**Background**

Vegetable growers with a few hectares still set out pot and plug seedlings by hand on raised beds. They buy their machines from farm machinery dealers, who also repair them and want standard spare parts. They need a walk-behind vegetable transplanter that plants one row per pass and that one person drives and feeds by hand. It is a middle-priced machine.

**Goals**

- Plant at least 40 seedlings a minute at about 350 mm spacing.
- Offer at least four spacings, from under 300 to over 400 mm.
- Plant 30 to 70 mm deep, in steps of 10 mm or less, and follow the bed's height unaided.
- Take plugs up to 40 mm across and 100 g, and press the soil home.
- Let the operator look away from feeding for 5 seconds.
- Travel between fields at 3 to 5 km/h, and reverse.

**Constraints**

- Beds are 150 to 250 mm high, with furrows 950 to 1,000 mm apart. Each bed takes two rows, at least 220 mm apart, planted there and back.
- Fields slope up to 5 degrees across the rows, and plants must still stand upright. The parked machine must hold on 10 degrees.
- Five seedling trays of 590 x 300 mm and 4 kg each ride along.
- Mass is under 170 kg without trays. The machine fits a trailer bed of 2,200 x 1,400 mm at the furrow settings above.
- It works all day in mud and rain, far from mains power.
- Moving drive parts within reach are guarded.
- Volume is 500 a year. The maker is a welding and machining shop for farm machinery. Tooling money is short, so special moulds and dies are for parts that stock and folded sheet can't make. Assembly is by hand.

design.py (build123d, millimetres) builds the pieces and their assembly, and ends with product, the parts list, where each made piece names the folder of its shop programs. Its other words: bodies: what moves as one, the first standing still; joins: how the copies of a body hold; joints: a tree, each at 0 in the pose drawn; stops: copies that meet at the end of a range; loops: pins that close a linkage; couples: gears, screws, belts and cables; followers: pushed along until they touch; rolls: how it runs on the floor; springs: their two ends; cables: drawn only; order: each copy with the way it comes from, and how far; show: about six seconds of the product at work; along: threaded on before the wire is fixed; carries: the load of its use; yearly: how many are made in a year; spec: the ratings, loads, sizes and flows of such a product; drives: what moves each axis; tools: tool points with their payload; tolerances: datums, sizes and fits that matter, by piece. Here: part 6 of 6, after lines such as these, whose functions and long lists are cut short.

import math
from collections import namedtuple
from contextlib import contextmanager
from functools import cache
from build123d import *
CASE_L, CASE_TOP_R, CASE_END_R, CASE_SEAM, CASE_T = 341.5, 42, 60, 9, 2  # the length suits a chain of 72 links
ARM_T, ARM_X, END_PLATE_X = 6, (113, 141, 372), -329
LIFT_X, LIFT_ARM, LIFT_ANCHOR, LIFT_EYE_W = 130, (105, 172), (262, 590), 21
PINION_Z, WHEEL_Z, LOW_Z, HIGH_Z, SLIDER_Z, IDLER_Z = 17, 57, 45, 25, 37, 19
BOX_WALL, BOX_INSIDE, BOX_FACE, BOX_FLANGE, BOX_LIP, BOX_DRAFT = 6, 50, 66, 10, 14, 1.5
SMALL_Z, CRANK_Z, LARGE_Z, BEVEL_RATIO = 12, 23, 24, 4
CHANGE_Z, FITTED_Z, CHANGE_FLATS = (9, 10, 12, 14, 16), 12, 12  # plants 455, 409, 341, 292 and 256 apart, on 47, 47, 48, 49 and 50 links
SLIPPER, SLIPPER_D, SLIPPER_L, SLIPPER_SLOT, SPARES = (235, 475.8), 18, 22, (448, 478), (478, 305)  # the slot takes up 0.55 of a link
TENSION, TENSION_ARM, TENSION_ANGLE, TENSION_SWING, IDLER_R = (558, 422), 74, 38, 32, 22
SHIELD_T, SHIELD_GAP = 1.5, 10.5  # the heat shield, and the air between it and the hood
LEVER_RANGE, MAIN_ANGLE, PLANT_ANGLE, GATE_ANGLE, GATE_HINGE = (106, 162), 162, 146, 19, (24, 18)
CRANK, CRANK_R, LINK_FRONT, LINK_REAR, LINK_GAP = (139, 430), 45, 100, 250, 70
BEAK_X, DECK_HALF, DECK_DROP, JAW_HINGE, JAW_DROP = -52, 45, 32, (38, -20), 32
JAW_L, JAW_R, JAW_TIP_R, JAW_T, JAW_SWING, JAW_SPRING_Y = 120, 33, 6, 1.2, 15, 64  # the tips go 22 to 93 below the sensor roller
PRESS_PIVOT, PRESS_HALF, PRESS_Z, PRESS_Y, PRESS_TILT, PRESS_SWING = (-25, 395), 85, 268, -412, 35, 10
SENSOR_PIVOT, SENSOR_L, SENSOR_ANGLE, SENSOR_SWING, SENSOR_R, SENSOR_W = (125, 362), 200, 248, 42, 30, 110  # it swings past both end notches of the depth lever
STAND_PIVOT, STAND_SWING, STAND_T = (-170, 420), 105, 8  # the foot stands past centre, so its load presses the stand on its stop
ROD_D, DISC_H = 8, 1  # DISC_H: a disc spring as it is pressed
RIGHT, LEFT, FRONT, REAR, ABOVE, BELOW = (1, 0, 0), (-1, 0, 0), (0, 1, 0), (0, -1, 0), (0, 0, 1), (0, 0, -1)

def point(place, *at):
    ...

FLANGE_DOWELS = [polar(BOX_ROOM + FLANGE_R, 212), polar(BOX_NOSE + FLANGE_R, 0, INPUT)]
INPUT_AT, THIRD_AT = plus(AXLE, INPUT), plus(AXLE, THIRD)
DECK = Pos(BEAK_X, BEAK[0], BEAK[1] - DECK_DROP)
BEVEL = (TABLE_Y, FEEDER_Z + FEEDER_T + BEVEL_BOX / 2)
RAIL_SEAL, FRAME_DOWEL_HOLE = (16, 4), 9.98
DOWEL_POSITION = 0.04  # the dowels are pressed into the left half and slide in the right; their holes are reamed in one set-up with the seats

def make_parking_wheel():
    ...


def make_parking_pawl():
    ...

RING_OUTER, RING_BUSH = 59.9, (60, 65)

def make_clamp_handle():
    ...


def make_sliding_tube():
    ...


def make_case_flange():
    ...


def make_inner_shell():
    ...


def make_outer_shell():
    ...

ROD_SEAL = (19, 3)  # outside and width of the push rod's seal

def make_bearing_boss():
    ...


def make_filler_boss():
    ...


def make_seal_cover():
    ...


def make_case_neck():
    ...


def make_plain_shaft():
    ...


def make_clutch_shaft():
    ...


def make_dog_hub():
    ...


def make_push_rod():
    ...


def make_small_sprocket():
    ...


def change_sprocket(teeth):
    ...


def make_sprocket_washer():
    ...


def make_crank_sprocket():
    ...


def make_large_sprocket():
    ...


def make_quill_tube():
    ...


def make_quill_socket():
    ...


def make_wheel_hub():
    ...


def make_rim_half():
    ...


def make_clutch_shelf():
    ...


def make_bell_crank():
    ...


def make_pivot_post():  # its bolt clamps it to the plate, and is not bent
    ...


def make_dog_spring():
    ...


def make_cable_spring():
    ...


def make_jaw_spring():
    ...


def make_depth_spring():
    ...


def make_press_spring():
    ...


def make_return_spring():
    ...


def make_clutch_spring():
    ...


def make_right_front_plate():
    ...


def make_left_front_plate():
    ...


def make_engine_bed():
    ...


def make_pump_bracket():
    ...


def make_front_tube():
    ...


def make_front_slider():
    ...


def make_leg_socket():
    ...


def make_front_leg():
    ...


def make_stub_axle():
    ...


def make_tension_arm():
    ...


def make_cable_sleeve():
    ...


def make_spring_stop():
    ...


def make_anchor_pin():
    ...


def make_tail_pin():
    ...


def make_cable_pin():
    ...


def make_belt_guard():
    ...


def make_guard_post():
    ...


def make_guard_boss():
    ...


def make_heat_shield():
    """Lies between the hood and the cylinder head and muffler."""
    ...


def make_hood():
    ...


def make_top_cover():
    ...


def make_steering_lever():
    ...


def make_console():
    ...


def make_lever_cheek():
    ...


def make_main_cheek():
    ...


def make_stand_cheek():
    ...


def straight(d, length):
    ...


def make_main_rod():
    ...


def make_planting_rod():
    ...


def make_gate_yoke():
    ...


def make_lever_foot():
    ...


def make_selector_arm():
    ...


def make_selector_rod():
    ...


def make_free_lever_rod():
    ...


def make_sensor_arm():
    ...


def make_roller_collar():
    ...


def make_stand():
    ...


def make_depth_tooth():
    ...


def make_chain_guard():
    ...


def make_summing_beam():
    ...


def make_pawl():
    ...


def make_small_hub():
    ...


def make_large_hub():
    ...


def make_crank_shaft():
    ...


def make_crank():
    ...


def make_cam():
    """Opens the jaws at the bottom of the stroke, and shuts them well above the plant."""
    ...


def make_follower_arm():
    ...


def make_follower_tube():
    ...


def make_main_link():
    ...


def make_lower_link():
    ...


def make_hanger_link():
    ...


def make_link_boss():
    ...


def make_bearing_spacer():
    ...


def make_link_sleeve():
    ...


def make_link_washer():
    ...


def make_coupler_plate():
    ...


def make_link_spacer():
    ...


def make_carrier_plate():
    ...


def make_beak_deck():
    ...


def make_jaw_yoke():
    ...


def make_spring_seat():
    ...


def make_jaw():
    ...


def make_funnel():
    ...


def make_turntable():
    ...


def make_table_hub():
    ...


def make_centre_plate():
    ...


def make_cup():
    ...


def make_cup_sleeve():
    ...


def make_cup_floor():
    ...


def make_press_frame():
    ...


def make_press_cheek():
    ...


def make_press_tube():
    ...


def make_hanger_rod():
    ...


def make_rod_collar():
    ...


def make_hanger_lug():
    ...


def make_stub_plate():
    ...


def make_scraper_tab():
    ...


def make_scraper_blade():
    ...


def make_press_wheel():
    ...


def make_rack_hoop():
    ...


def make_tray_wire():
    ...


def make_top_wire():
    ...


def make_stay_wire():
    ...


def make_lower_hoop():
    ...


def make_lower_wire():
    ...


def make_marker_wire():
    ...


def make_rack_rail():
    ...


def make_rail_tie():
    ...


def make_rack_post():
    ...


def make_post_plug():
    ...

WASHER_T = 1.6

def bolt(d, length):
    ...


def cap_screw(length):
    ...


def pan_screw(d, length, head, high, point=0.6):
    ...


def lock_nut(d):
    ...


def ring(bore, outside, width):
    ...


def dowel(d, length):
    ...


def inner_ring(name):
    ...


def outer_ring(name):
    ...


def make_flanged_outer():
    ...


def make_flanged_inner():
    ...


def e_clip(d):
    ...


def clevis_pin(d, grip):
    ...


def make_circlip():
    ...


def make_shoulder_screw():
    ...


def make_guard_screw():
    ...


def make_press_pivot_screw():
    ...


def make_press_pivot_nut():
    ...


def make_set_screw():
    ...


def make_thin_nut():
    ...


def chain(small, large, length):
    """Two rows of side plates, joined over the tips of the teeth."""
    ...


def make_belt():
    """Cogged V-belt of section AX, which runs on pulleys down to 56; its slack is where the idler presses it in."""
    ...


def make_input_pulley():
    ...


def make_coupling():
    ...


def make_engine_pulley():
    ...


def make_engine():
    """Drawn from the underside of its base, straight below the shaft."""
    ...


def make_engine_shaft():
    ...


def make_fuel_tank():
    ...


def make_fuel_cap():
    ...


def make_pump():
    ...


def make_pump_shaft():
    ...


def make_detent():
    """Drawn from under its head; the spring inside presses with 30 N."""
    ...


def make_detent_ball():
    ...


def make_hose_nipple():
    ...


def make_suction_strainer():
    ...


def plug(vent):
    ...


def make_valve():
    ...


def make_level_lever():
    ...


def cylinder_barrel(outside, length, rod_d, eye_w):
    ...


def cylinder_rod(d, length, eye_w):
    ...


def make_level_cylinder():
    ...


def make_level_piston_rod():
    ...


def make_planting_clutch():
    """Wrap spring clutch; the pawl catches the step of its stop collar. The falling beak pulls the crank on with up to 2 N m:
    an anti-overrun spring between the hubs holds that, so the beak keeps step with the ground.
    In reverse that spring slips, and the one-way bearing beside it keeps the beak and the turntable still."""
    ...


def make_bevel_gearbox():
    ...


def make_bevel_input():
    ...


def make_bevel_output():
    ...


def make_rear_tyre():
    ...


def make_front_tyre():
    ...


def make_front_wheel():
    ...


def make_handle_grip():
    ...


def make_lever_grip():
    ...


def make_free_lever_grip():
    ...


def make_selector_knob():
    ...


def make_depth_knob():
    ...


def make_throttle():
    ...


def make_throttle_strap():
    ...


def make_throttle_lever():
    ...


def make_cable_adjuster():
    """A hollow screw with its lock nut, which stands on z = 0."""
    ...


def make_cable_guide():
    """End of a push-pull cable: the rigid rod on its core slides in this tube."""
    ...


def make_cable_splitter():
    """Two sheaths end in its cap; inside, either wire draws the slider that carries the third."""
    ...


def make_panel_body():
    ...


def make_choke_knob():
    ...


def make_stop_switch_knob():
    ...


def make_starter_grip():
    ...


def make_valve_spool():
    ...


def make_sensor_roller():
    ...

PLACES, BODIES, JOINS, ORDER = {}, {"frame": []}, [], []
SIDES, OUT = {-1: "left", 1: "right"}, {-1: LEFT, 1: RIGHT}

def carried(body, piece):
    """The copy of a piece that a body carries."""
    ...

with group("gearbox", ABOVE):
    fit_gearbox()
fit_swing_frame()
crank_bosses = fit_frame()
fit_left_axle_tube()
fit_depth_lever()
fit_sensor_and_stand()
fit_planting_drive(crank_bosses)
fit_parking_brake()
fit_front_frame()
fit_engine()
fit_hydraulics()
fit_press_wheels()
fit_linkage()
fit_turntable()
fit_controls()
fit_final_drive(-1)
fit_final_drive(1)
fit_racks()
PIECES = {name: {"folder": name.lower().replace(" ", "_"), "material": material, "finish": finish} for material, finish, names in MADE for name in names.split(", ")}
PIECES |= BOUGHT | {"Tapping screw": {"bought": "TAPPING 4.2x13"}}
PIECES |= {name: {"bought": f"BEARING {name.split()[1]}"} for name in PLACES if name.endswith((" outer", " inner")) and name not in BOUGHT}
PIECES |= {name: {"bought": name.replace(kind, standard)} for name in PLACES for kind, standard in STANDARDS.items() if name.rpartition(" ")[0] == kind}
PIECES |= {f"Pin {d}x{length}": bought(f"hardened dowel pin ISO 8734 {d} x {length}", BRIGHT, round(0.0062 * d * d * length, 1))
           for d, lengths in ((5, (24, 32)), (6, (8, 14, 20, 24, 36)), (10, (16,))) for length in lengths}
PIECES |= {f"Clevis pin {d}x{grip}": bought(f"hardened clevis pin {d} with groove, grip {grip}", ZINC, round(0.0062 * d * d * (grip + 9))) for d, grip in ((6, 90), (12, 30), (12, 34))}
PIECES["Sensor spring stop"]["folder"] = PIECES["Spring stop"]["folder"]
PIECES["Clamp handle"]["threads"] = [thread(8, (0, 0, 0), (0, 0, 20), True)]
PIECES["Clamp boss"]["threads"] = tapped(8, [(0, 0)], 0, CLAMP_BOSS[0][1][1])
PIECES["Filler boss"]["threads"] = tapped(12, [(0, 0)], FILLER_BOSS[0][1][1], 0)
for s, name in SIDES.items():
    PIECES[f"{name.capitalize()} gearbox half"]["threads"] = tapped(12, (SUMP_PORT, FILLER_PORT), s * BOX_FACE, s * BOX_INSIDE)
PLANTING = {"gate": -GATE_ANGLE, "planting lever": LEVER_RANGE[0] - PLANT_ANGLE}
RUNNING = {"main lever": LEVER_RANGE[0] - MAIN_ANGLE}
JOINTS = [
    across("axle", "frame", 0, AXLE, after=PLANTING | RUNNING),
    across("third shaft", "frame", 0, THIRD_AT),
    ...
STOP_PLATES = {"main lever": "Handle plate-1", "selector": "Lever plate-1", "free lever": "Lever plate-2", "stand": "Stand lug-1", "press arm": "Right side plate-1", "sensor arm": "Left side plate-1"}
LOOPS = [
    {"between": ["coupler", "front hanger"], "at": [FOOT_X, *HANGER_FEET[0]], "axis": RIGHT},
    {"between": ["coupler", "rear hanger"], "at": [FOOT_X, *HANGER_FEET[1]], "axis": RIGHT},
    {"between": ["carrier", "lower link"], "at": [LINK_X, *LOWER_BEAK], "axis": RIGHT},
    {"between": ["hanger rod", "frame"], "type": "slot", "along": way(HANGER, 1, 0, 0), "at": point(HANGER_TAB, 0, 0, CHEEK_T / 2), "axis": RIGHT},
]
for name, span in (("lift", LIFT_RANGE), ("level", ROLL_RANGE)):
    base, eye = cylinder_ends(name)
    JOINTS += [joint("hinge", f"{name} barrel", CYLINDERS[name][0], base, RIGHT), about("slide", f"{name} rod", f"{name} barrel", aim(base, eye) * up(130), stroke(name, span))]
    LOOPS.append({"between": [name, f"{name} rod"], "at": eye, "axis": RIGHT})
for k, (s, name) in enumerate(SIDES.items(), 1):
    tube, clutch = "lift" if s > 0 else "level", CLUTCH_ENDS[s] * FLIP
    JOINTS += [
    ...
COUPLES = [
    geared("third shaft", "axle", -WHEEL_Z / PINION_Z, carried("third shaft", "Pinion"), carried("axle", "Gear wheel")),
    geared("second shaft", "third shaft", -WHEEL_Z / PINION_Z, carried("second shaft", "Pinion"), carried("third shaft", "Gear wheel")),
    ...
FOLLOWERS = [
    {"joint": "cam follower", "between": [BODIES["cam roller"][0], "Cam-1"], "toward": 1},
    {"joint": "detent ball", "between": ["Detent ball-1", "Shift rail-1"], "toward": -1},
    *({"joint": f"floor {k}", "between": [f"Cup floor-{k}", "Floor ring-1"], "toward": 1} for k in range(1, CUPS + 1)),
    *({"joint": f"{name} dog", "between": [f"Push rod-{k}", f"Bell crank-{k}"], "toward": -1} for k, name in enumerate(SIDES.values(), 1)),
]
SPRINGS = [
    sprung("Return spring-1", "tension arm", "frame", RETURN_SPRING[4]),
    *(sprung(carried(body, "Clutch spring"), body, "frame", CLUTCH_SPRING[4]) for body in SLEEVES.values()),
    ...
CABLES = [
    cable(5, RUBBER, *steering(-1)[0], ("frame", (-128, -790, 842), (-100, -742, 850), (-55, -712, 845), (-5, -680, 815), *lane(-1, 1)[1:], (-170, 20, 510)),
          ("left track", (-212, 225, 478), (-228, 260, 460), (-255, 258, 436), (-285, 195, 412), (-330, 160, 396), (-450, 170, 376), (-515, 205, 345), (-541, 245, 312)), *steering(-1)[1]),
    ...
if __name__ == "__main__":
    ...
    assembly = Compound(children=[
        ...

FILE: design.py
        PLACES["Depth tooth"][0] * make_depth_tooth(),  # Depth tooth-1
        PLACES["Depth spring"][0] * make_depth_spring(),  # Depth spring-1
        *[place * piece for piece in [make_lever_cheek()] for place in PLACES["Lever cheek"]],  # Lever cheek
        PLACES["Sensor arm"][0] * make_sensor_arm(),  # Sensor arm-1
        PLACES["Roller collar"][0] * make_roller_collar(),  # Roller collar-1
        PLACES["Stand cheek"][0] * make_stand_cheek(),  # Stand cheek-1
        PLACES["Stand"][0] * make_stand(),  # Stand-1
        *[place * piece for piece in [make_large_hub()] for place in PLACES["Large hub"]],  # Large hub
        PLACES["Cam"][0] * make_cam(),  # Cam-1
        *[place * piece for piece in [make_small_sprocket()] for place in PLACES["Small sprocket"]],  # Small sprocket
        PLACES["Follower arm"][0] * make_follower_arm(),  # Follower arm-1
        PLACES["Follower tube"][0] * make_follower_tube(),  # Follower tube-1
        PLACES["Link spacer"][0] * make_link_spacer(),  # Link spacer-1
        PLACES["Crank shaft"][0] * make_crank_shaft(),  # Crank shaft-1
        PLACES["Crank"][0] * make_crank(),  # Crank-1
        PLACES["Crank sprocket"][0] * make_crank_sprocket(),  # Crank sprocket-1
        PLACES["Change sprocket 12"][0] * change_sprocket(12),  # Change sprocket 12-1
        *[place * piece for piece in [make_sprocket_washer()] for place in PLACES["Sprocket washer"]],  # Sprocket washer
        PLACES["Pawl"][0] * make_pawl(),  # Pawl-1
        *[place * piece for piece in [make_cable_spring()] for place in PLACES["Cable spring"]],  # Cable spring
        PLACES["Chain guard"][0] * make_chain_guard(),  # Chain guard-1
        *[place * piece for piece in [make_small_hub()] for place in PLACES["Small hub"]],  # Small hub
        PLACES["Parking wheel"][0] * make_parking_wheel(),  # Parking wheel-1
        *[place * piece for piece in [make_pivot_post()] for place in PLACES["Pivot post"]],  # Pivot post
        PLACES["Parking pawl"][0] * make_parking_pawl(),  # Parking pawl-1
        PLACES["Front tube"][0] * make_front_tube(),  # Front tube-1
        PLACES["Left front plate"][0] * make_left_front_plate(),  # Left front plate-1
        PLACES["Right front plate"][0] * make_right_front_plate(),  # Right front plate-1
        PLACES["Engine bed"][0] * make_engine_bed(),  # Engine bed-1
        PLACES["Spring stop"][0] * make_spring_stop(),  # Spring stop-1
        PLACES["Sensor spring stop"][0] * make_spring_stop(),  # Sensor spring stop-1
        *[place * piece for piece in [make_anchor_pin()] for place in PLACES["Anchor pin"]],  # Anchor pin
        *[place * piece for piece in [make_cable_sleeve()] for place in PLACES["Cable sleeve"]],  # Cable sleeve
        *[place * piece for piece in [make_clutch_spring()] for place in PLACES["Clutch spring"]],  # Clutch spring
        PLACES["Change sprocket 16"][0] * change_sprocket(16),  # Change sprocket 16-1
        PLACES["Change sprocket 14"][0] * change_sprocket(14),  # Change sprocket 14-1
        PLACES["Change sprocket 10"][0] * change_sprocket(10),  # Change sprocket 10-1
        PLACES["Change sprocket 9"][0] * change_sprocket(9),  # Change sprocket 9-1
        *[place * piece for piece in [make_front_slider()] for place in PLACES["Front slider"]],  # Front slider
        *[place * piece for piece in [make_leg_socket()] for place in PLACES["Leg socket"]],  # Leg socket
        *[place * piece for piece in [make_front_leg()] for place in PLACES["Front leg"]],  # Front leg
        *[place * piece for piece in [make_stub_axle()] for place in PLACES["Stub axle"]],  # Stub axle
        PLACES["Tension arm"][0] * make_tension_arm(),  # Tension arm-1
        PLACES["Tail pin"][0] * make_tail_pin(),  # Tail pin-1
        PLACES["Return spring"][0] * make_return_spring(),  # Return spring-1
        PLACES["Belt guard"][0] * make_belt_guard(),  # Belt guard-1
        PLACES["Guard post"][0] * make_guard_post(),  # Guard post-1
        PLACES["Guard boss"][0] * make_guard_boss(),  # Guard boss-1
        PLACES["Pump bracket"][0] * make_pump_bracket(),  # Pump bracket-1
        PLACES["Heat shield"][0] * make_heat_shield(),  # Heat shield-1
        PLACES["Hood"][0] * make_hood(),  # Hood-1
        PLACES["Summing beam"][0] * make_summing_beam(),  # Summing beam-1
        PLACES["Top cover"][0] * make_top_cover(),  # Top cover-1
        PLACES["Press cheek"][0] * make_press_cheek(),  # Press cheek-1
        PLACES["Press tube"][0] * make_press_tube(),  # Press tube-1
        PLACES["Press frame"][0] * make_press_frame(),  # Press frame-1
        PLACES["Hanger lug"][0] * make_hanger_lug(),  # Hanger lug-1
        *[place * piece for piece in [make_stub_plate()] for place in PLACES["Stub plate"]],  # Stub plate
        *[place * piece for piece in [make_scraper_tab()] for place in PLACES["Scraper tab"]],  # Scraper tab
        *[place * piece for piece in [make_press_wheel()] for place in PLACES["Press wheel"]],  # Press wheel
        *[place * piece for piece in [make_scraper_blade()] for place in PLACES["Scraper blade"]],  # Scraper blade
        PLACES["Hanger rod"][0] * make_hanger_rod(),  # Hanger rod-1
        PLACES["Rod collar"][0] * make_rod_collar(),  # Rod collar-1
        PLACES["Press spring"][0] * make_press_spring(),  # Press spring-1
        PLACES["Coupler plate"][0] * make_coupler_plate(),  # Coupler plate-1
        *[place * piece for piece in [make_hanger_link()] for place in PLACES["Hanger link"]],  # Hanger link
        *[place * piece for piece in [make_link_boss()] for place in PLACES["Link boss"]],  # Link boss
        *[place * piece for piece in [make_link_sleeve()] for place in PLACES["Link sleeve"]],  # Link sleeve
        *[place * piece for piece in [make_bearing_spacer()] for place in PLACES["Bearing spacer"]],  # Bearing spacer
        *[place * piece for piece in [make_link_washer()] for place in PLACES["Link washer"]],  # Link washer
        PLACES["Beak deck"][0] * make_beak_deck(),  # Beak deck-1
        PLACES["Carrier plate"][0] * make_carrier_plate(),  # Carrier plate-1
        *[place * piece for piece in [make_spring_seat()] for place in PLACES["Spring seat"]],  # Spring seat
        *[place * piece for piece in [make_jaw_yoke()] for place in PLACES["Jaw yoke"]],  # Jaw yoke
        *[place * piece for piece in [make_jaw()] for place in PLACES["Jaw"]],  # Jaw
        *[place * piece for piece in [make_jaw_spring()] for place in PLACES["Jaw spring"]],  # Jaw spring
        PLACES["Funnel"][0] * make_funnel(),  # Funnel-1
        PLACES["Main link"][0] * make_main_link(),  # Main link-1
        PLACES["Lower link"][0] * make_lower_link(),  # Lower link-1
        PLACES["Table hub"][0] * make_table_hub(),  # Table hub-1
        *[place * piece for piece in [make_large_sprocket()] for place in PLACES["Large sprocket"]],  # Large sprocket
        PLACES["Turntable"][0] * make_turntable(),  # Turntable-1
        *[place * piece for piece in [make_cup()] for place in PLACES["Cup"]],  # Cup
        *[place * piece for piece in [make_cup_floor()] for place in PLACES["Cup floor"]],  # Cup floor
        PLACES["Centre plate"][0] * make_centre_plate(),  # Centre plate-1
        *[place * piece for piece in [make_cup_sleeve()] for place in PLACES["Cup sleeve"]],  # Cup sleeve
        PLACES["Selector rod"][0] * make_selector_rod(),  # Selector rod-1
        PLACES["Selector arm"][0] * make_selector_arm(),  # Selector arm-1
        PLACES["Free lever rod"][0] * make_free_lever_rod(),  # Free lever rod-1
        PLACES["Gate yoke"][0] * make_gate_yoke(),  # Gate yoke-1
        PLACES["Lever foot"][0] * make_lever_foot(),  # Lever foot-1
        PLACES["Planting rod"][0] * make_planting_rod(),  # Planting rod-1
        PLACES["Console"][0] * make_console(),  # Console-1
        PLACES["Main cheek"][0] * make_main_cheek(),  # Main cheek-1
        PLACES["Cable pin"][0] * make_cable_pin(),  # Cable pin-1
        PLACES["Main rod"][0] * make_main_rod(),  # Main rod-1
        *[place * piece for piece in [make_steering_lever()] for place in PLACES["Steering lever"]],  # Steering lever
        *[place * piece for piece in [make_inner_shell()] for place in PLACES["Inner shell"]],  # Inner shell
        *[place * piece for piece in [make_case_neck()] for place in PLACES["Case neck"]],  # Case neck
        *[place * piece for piece in [make_bearing_boss()] for place in PLACES["Bearing boss"]],  # Bearing boss
        *[place * piece for piece in [make_dog_hub()] for place in PLACES["Dog hub"]],  # Dog hub
        *[place * piece for piece in [make_outer_shell()] for place in PLACES["Outer shell"]],  # Outer shell
        *[place * piece for piece in [make_filler_boss()] for place in PLACES["Filler boss"]],  # Filler boss
        *[place * piece for piece in [make_seal_cover()] for place in PLACES["Seal cover"]],  # Seal cover
        *[place * piece for piece in [make_clutch_shelf()] for place in PLACES["Clutch shelf"]],  # Clutch shelf
        *[place * piece for piece in [make_clutch_shaft()] for place in PLACES["Clutch shaft"]],  # Clutch shaft
        *[place * piece for piece in [make_dog_spring()] for place in PLACES["Dog spring"]],  # Dog spring
        *[place * piece for piece in [make_push_rod()] for place in PLACES["Push rod"]],  # Push rod
        *[place * piece for piece in [make_plain_shaft()] for place in PLACES["Plain shaft"]],  # Plain shaft
        *[place * piece for piece in [make_quill_tube()] for place in PLACES["Quill tube"]],  # Quill tube
        *[place * piece for piece in [make_quill_socket()] for place in PLACES["Quill socket"]],  # Quill socket
        *[place * piece for piece in [make_case_flange()] for place in PLACES["Case flange"]],  # Case flange
        *[place * piece for piece in [make_sliding_tube()] for place in PLACES["Sliding tube"]],  # Sliding tube
        *[place * piece for piece in [make_bell_crank()] for place in PLACES["Bell crank"]],  # Bell crank
        *[place * piece for piece in [make_wheel_hub()] for place in PLACES["Wheel hub"]],  # Wheel hub
        *[place * piece for piece in [make_rim_half()] for place in PLACES["Rim half"]],  # Rim half
        *[place * piece for piece in [make_clamp_handle()] for place in PLACES["Clamp handle"]],  # Clamp handle
        *[place * piece for piece in [make_rack_hoop()] for place in PLACES["Rack hoop"]],  # Rack hoop
        *[place * piece for piece in [make_tray_wire()] for place in PLACES["Tray wire"]],  # Tray wire
        *[place * piece for piece in [make_top_wire()] for place in PLACES["Top wire"]],  # Top wire
        *[place * piece for piece in [make_rack_rail()] for place in PLACES["Rack rail"]],  # Rack rail
        *[place * piece for piece in [make_stay_wire()] for place in PLACES["Stay wire"]],  # Stay wire
        PLACES["Rail tie"][0] * make_rail_tie(),  # Rail tie-1
        PLACES["Marker wire"][0] * make_marker_wire(),  # Marker wire-1
        *[place * piece for piece in [make_lower_hoop()] for place in PLACES["Lower hoop"]],  # Lower hoop
        *[place * piece for piece in [make_lower_wire()] for place in PLACES["Lower wire"]],  # Lower wire
        *[place * piece for piece in [make_rack_post()] for place in PLACES["Rack post"]],  # Rack post
        *[place * piece for piece in [make_post_plug()] for place in PLACES["Post plug"]],  # Post plug
        *[place * piece for piece in [dowel(6, 20)] for place in PLACES["Pin 6x20"]],  # Pin 6x20
        *[place * piece for piece in [ring(10, 12.02, 12)] for place in PLACES["Idler bush"]],  # Idler bush
        *[place * piece for piece in [ring(15.1, 21, 1)] for place in PLACES["Shim"]],  # Shim
        PLACES["Pin 5x24"][0] * dowel(5, 24),  # Pin 5x24-1
        *[place * piece for piece in [ring(15, 26, 6)] for place in PLACES["Oil seal 15x26"]],  # Oil seal 15x26
        *[place * piece for piece in [ring(9.9, *RAIL_SEAL)] for place in PLACES["Oil seal 10x16"]],  # Oil seal 10x16
        *[place * piece for piece in [ring(25, 35, 7)] for place in PLACES["Oil seal 25x35"]],  # Oil seal 25x35
        *[place * piece for piece in [plug(False)] for place in PLACES["Drain plug"]],  # Drain plug
        PLACES["Suction strainer"][0] * make_suction_strainer(),  # Suction strainer-1
        PLACES["Hose nipple"][0] * make_hose_nipple(),  # Hose nipple-1
        PLACES["Breather plug"][0] * plug(True),  # Breather plug-1
        PLACES["Detent"][0] * make_detent(),  # Detent-1
        PLACES["Detent ball"][0] * make_detent_ball(),  # Detent ball-1
        *[place * piece for piece in [ring(50.1, 55, 30)] for place in PLACES["Bush"]],  # Bush
        PLACES["Ring bush"][0] * ring(RING_BUSH[0], RING_BUSH[1] + 0.02, ARM_T),  # Ring bush-1
        *[place * piece for piece in [make_cable_adjuster()] for place in PLACES["Cable adjuster"]],  # Cable adjuster
        *[place * piece for piece in [make_cable_guide()] for place in PLACES["Cable guide"]],  # Cable guide
        PLACES["Cable splitter"][0] * make_cable_splitter(),  # Cable splitter-1
        *[place * piece for piece in [dowel(10, 16)] for place in PLACES["Pin 10x16"]],  # Pin 10x16
        PLACES["Depth knob"][0] * make_depth_knob(),  # Depth knob-1
        *[place * piece for piece in [dowel(6, 8)] for place in PLACES["Pin 6x8"]],  # Pin 6x8
        PLACES["Sensor roller"][0] * make_sensor_roller(),  # Sensor roller-1
        *[place * piece for piece in [dowel(6, 14)] for place in PLACES["Pin 6x14"]],  # Pin 6x14
        PLACES["Large disc spring"][0] * ring(12.2, 25, WASHER_T),  # Large disc spring-1
        PLACES["Shoulder screw"][0] * make_shoulder_screw(),  # Shoulder screw-1
        *[place * piece for piece in [make_guard_screw()] for place in PLACES["Guard screw"]],  # Guard screw
        PLACES["Press pivot screw"][0] * make_press_pivot_screw(),  # Press pivot screw-1
        *[place * piece for piece in [dowel(5, 32)] for place in PLACES["Pin 5x32"]],  # Pin 5x32
        PLACES["Planting clutch"][0] * make_planting_clutch(),  # Planting clutch-1
        PLACES["Planting chain"][0] * chain(FITTED_Z, CRANK_Z, math.dist(THIRD_AT, CRANK)),  # Planting chain-1
        PLACES["Chain slipper"][0] * ring(8.2, SLIPPER_D, SLIPPER_L),  # Chain slipper-1
        *[place * piece for piece in [make_front_wheel()] for place in PLACES["Front wheel"]],  # Front wheel
        *[place * piece for piece in [make_front_tyre()] for place in PLACES["Front tyre"]],  # Front tyre
        PLACES["Idler sleeve"][0] * ring(8.1, 14, 26),  # Idler sleeve-1
        PLACES["Idler wheel"][0] * ring(14.1, 2 * IDLER_R, 15.8),  # Idler wheel-1
        PLACES["Engine"][0] * make_engine(),  # Engine-1
        PLACES["Fuel tank"][0] * make_fuel_tank(),  # Fuel tank-1
        PLACES["Fuel cap"][0] * make_fuel_cap(),  # Fuel cap-1
        PLACES["Engine shaft"][0] * make_engine_shaft(),  # Engine shaft-1
        PLACES["Engine pulley"][0] * make_engine_pulley(),  # Engine pulley-1
        PLACES["Coupling"][0] * make_coupling(),  # Coupling-1
        PLACES["Input pulley"][0] * make_input_pulley(),  # Input pulley-1
        PLACES["Belt"][0] * make_belt(),  # Belt-1
        PLACES["Pump"][0] * make_pump(),  # Pump-1
        PLACES["Pump shaft"][0] * make_pump_shaft(),  # Pump shaft-1
        *[place * piece for piece in [ring(6.4, 14, SHIELD_GAP)] for place in PLACES["Hood spacer"]],  # Hood spacer
        *[place * piece for piece in [ring(6.4, 18, WASHER_T)] for place in PLACES["Wide washer"]],  # Wide washer
        PLACES["Lift cylinder"][0] * cylinder_barrel(48, 180, 20, LIFT_EYE_W),  # Lift cylinder-1
        PLACES["Lift piston rod"][0] * cylinder_rod(20, 156, LIFT_EYE_W),  # Lift piston rod-1
        PLACES["Level cylinder"][0] * make_level_cylinder(),  # Level cylinder-1
        PLACES["Level piston rod"][0] * make_level_piston_rod(),  # Level piston rod-1
        *[place * piece for piece in [clevis_pin(12, 34)] for place in PLACES["Clevis pin 12x34"]],  # Clevis pin 12x34
        *[place * piece for piece in [clevis_pin(12, 30)] for place in PLACES["Clevis pin 12x30"]],  # Clevis pin 12x30
        PLACES["Valve"][0] * make_valve(),  # Valve-1
        PLACES["Valve spool"][0] * make_valve_spool(),  # Valve spool-1
        PLACES["Level lever"][0] * make_level_lever(),  # Level lever-1
        *[place * piece for piece in [make_flanged_outer()] for place in PLACES["Bearing F6001 outer"]],  # Bearing F6001 outer
        *[place * piece for piece in [make_flanged_inner()] for place in PLACES["Bearing F6001 inner"]],  # Bearing F6001 inner
        *[place * piece for piece in [ring(6, 8.02, 6)] for place in PLACES["Jaw bush"]],  # Jaw bush
        *[place * piece for piece in [clevis_pin(6, 90)] for place in PLACES["Clevis pin 6x90"]],  # Clevis pin 6x90
        PLACES["Bevel gearbox"][0] * make_bevel_gearbox(),  # Bevel gearbox-1
        PLACES["Bevel input"][0] * make_bevel_input(),  # Bevel input-1
        PLACES["Bevel output"][0] * make_bevel_output(),  # Bevel output-1
        PLACES["Feed chain"][0] * chain(SMALL_Z, LARGE_Z, math.dist(CRANK, BEVEL)),  # Feed chain-1
        *[place * piece for piece in [dowel(3, 20)] for place in PLACES["Pin 3x20"]],  # Pin 3x20
        PLACES["Selector knob"][0] * make_selector_knob(),  # Selector knob-1
        *[place * piece for piece in [ring(8.2, 16, DISC_H)] for place in PLACES["Disc spring"]],  # Disc spring
        PLACES["Free lever grip"][0] * make_free_lever_grip(),  # Free lever grip-1
        PLACES["Choke"][0] * make_panel_body(),  # Choke-1
        PLACES["Choke knob"][0] * make_choke_knob(),  # Choke knob-1
        PLACES["Stop switch"][0] * make_panel_body(),  # Stop switch-1
        PLACES["Stop switch knob"][0] * make_stop_switch_knob(),  # Stop switch knob-1
        PLACES["Main grip"][0] * make_lever_grip(),  # Main grip-1
        PLACES["Planting grip"][0] * make_lever_grip(),  # Planting grip-1
        PLACES["Throttle"][0] * make_throttle(),  # Throttle-1
        PLACES["Throttle lever"][0] * make_throttle_lever(),  # Throttle lever-1
        PLACES["Throttle strap"][0] * make_throttle_strap(),  # Throttle strap-1
        *[place * piece for piece in [make_handle_grip()] for place in PLACES["Handle grip"]],  # Handle grip
        PLACES["Starter grip"][0] * make_starter_grip(),  # Starter grip-1
        *[place * piece for piece in [chain(SMALL_Z, LARGE_Z, CASE_L)] for place in PLACES["Wheel chain"]],  # Wheel chain
        *[place * piece for piece in [dowel(6, 36)] for place in PLACES["Pin 6x36"]],  # Pin 6x36
        *[place * piece for piece in [ring(29.9, 47, 7)] for place in PLACES["Oil seal 30x47"]],  # Oil seal 30x47
        *[place * piece for piece in [make_circlip()] for place in PLACES["Circlip"]],  # Circlip
        *[place * piece for piece in [ring(11.9, *ROD_SEAL)] for place in PLACES["Rod seal"]],  # Rod seal
        *[place * piece for piece in [straight(47, 4)] for place in PLACES["End cap"]],  # End cap
        *[place * piece for piece in [dowel(6, 24)] for place in PLACES["Pin 6x24"]],  # Pin 6x24
        *[place * piece for piece in [make_rear_tyre()] for place in PLACES["Rear tyre"]],  # Rear tyre
        *[place * piece for piece in [inner_ring("6005")] for place in PLACES["Bearing 6005 inner"]],  # Bearing 6005 inner
        *[place * piece for piece in [outer_ring("6005")] for place in PLACES["Bearing 6005 outer"]],  # Bearing 6005 outer
        PLACES["Bearing 608 inner"][0] * inner_ring("608"),  # Bearing 608 inner-1
        PLACES["Bearing 608 outer"][0] * outer_ring("608"),  # Bearing 608 outer-1
        *[place * piece for piece in [inner_ring("6202")] for place in PLACES["Bearing 6202 inner"]],  # Bearing 6202 inner
        *[place * piece for piece in [outer_ring("6202")] for place in PLACES["Bearing 6202 outer"]],  # Bearing 6202 outer
        *[place * piece for piece in [inner_ring("6204")] for place in PLACES["Bearing 6204 inner"]],  # Bearing 6204 inner

        *[place * piece for piece in [outer_ring("6204")] for place in PLACES["Bearing 6204 outer"]],  # Bearing 6204 outer
        PLACES["Bearing CSK20 inner"][0] * inner_ring("CSK20"),  # Bearing CSK20 inner-1
        PLACES["Bearing CSK20 outer"][0] * outer_ring("CSK20"),  # Bearing CSK20 outer-1
        *[place * piece for piece in [bolt(10, 16)] for place in PLACES["Bolt M10x16"]],  # Bolt M10x16
        PLACES["Bolt M12x35"][0] * bolt(12, 35),  # Bolt M12x35-1
        *[place * piece for piece in [bolt(5, 16)] for place in PLACES["Bolt M5x16"]],  # Bolt M5x16
        *[place * piece for piece in [bolt(6, 12)] for place in PLACES["Bolt M6x12"]],  # Bolt M6x12
        *[place * piece for piece in [bolt(6, 16)] for place in PLACES["Bolt M6x16"]],  # Bolt M6x16
        *[place * piece for piece in [bolt(6, 20)] for place in PLACES["Bolt M6x20"]],  # Bolt M6x20
        *[place * piece for piece in [bolt(6, 30)] for place in PLACES["Bolt M6x30"]],  # Bolt M6x30
        *[place * piece for piece in [bolt(6, 35)] for place in PLACES["Bolt M6x35"]],  # Bolt M6x35
        *[place * piece for piece in [bolt(6, 40)] for place in PLACES["Bolt M6x40"]],  # Bolt M6x40
        *[place * piece for piece in [bolt(6, 8)] for place in PLACES["Bolt M6x8"]],  # Bolt M6x8
        *[place * piece for piece in [bolt(8, 16)] for place in PLACES["Bolt M8x16"]],  # Bolt M8x16
        *[place * piece for piece in [bolt(8, 20)] for place in PLACES["Bolt M8x20"]],  # Bolt M8x20
        *[place * piece for piece in [bolt(8, 40)] for place in PLACES["Bolt M8x40"]],  # Bolt M8x40
        *[place * piece for piece in [bolt(8, 45)] for place in PLACES["Bolt M8x45"]],  # Bolt M8x45
        PLACES["Bolt M8x65"][0] * bolt(8, 65),  # Bolt M8x65-1
        PLACES["Cap screw M8x20"][0] * cap_screw(20),  # Cap screw M8x20-1
        *[place * piece for piece in [cap_screw(45)] for place in PLACES["Cap screw M8x45"]],  # Cap screw M8x45
        *[place * piece for piece in [e_clip(10)] for place in PLACES["E-clip 10"]],  # E-clip 10
        *[place * piece for piece in [e_clip(5)] for place in PLACES["E-clip 5"]],  # E-clip 5
        *[place * piece for piece in [e_clip(8)] for place in PLACES["E-clip 8"]],  # E-clip 8
        PLACES["Lock nut M10"][0] * lock_nut(10),  # Lock nut M10-1
        PLACES["Lock nut M12"][0] * lock_nut(12),  # Lock nut M12-1
        *[place * piece for piece in [lock_nut(5)] for place in PLACES["Lock nut M5"]],  # Lock nut M5
        *[place * piece for piece in [lock_nut(6)] for place in PLACES["Lock nut M6"]],  # Lock nut M6
        *[place * piece for piece in [lock_nut(8)] for place in PLACES["Lock nut M8"]],  # Lock nut M8
        PLACES["Nut M12"][0] * make_press_pivot_nut(),  # Nut M12-1
        *[place * piece for piece in [pan_screw(5, 12, 9.5, 3.7)] for place in PLACES["Pan screw M5x12"]],  # Pan screw M5x12
        PLACES["Set screw M5x5"][0] * make_set_screw(),  # Set screw M5x5-1
        *[place * piece for piece in [pan_screw(4.2, 13, 8, 3.5, 3.4)] for place in PLACES["Tapping screw"]],  # Tapping screw
        *[place * piece for piece in [make_thin_nut()] for place in PLACES["Thin nut M10"]],  # Thin nut M10
        *[place * piece for piece in [ring(8.4, 16, WASHER_T)] for place in PLACES["Washer M8"]],  # Washer M8
    ])

product = {
    "name": "Walk-behind vegetable transplanter",
    "yearly": 500,
    "pieces": PIECES,
    "bodies": BODIES,
    "joins": JOINS,
    "joints": JOINTS,
    "stops": [{"joint": j["name"], "at": end, "between": [carried(j["name"], "Pin 6x14" if j["name"] in ("stand", "press arm") else "Pin 6x8"), STOP_PLATES[j["name"]]]} for j in JOINTS if j["name"] in STOP_PLATES for end in j["range"]],
    "loops": LOOPS,
    "couples": COUPLES,
    "followers": FOLLOWERS,
    "springs": SPRINGS,
    "cables": CABLES,
    "rolls": {"along": FRONT, "wheels": [[f"{name} {wheel}", f"{tyre}-{k}"] for wheel, tyre in (("wheel", "Rear tyre"), ("front wheel", "Front tyre")) for k, name in enumerate(SIDES.values(), 1)], "driven_by": "left wheel"},
    "drives": [
        {"joint": "axle", "by": ["Engine-1", "Engine shaft-1"], "rated": 110, "peak": 160, "speed": 170},  # 63.5:1 from 1800 rpm; the tyres slip near 110, the belt near 240
        {"joint": "lift", "by": ["Lift cylinder-1", "Lift piston rod-1"], "rated": 640, "peak": 800, "speed": 15},  # 56 and 70 bar on the shortest lever, 96; 2 l/min
        {"joint": "level", "by": ["Level cylinder-1", "Level piston rod-1"], "rated": 245, "peak": 305, "speed": 25},  # 56 and 70 bar on the shortest lever, 57
    ],
    "tools": [{"on": "Jaw-1", "at": point(DECK, 0, 0, -JAW_DROP - JAW_L), "payload_kg": 0.1}],
    "carries": [{"on": [f"Tray wire-{k}" for k in range(1, 7)], "newtons": 120}, {"on": ["Lower wire-1", "Lower wire-2"], "newtons": 80}],  # five trays of 4 kg
    "tolerances": {f"{name.capitalize()} gearbox half": {"features": [{"at": (*p, s * BOX_FLANGE / 2), "size": "H7", "position": DOWEL_POSITION} for p in FLANGE_DOWELS]} for s, name in SIDES.items()},
    "order": ORDER,
    "show": [
        {"move": {"stand": -STAND_SWING, "gate": -GATE_ANGLE}, "seconds": 0.5},
        {"move": {"planting lever": PLANTING["planting lever"], **RUNNING}, "seconds": 0.5},
        {"move": {"lift": -14, "sensor arm": -SENSOR_SWING, "press arm": -PRESS_SWING}, "seconds": 0.6},
        {"move": {"level": -16}, "seconds": 0.5},
        {"move": {"lift": 0, "level": 0, "sensor arm": 0, "press arm": 0}, "seconds": 0.6},
        {"move": {"axle": -round(3 * 360 * CRANK_Z / FITTED_Z * PINION_Z / WHEEL_Z, 1)}, "seconds": 3.6, "steady": True},
    ],
    "spec": {"grams": 150000},
}
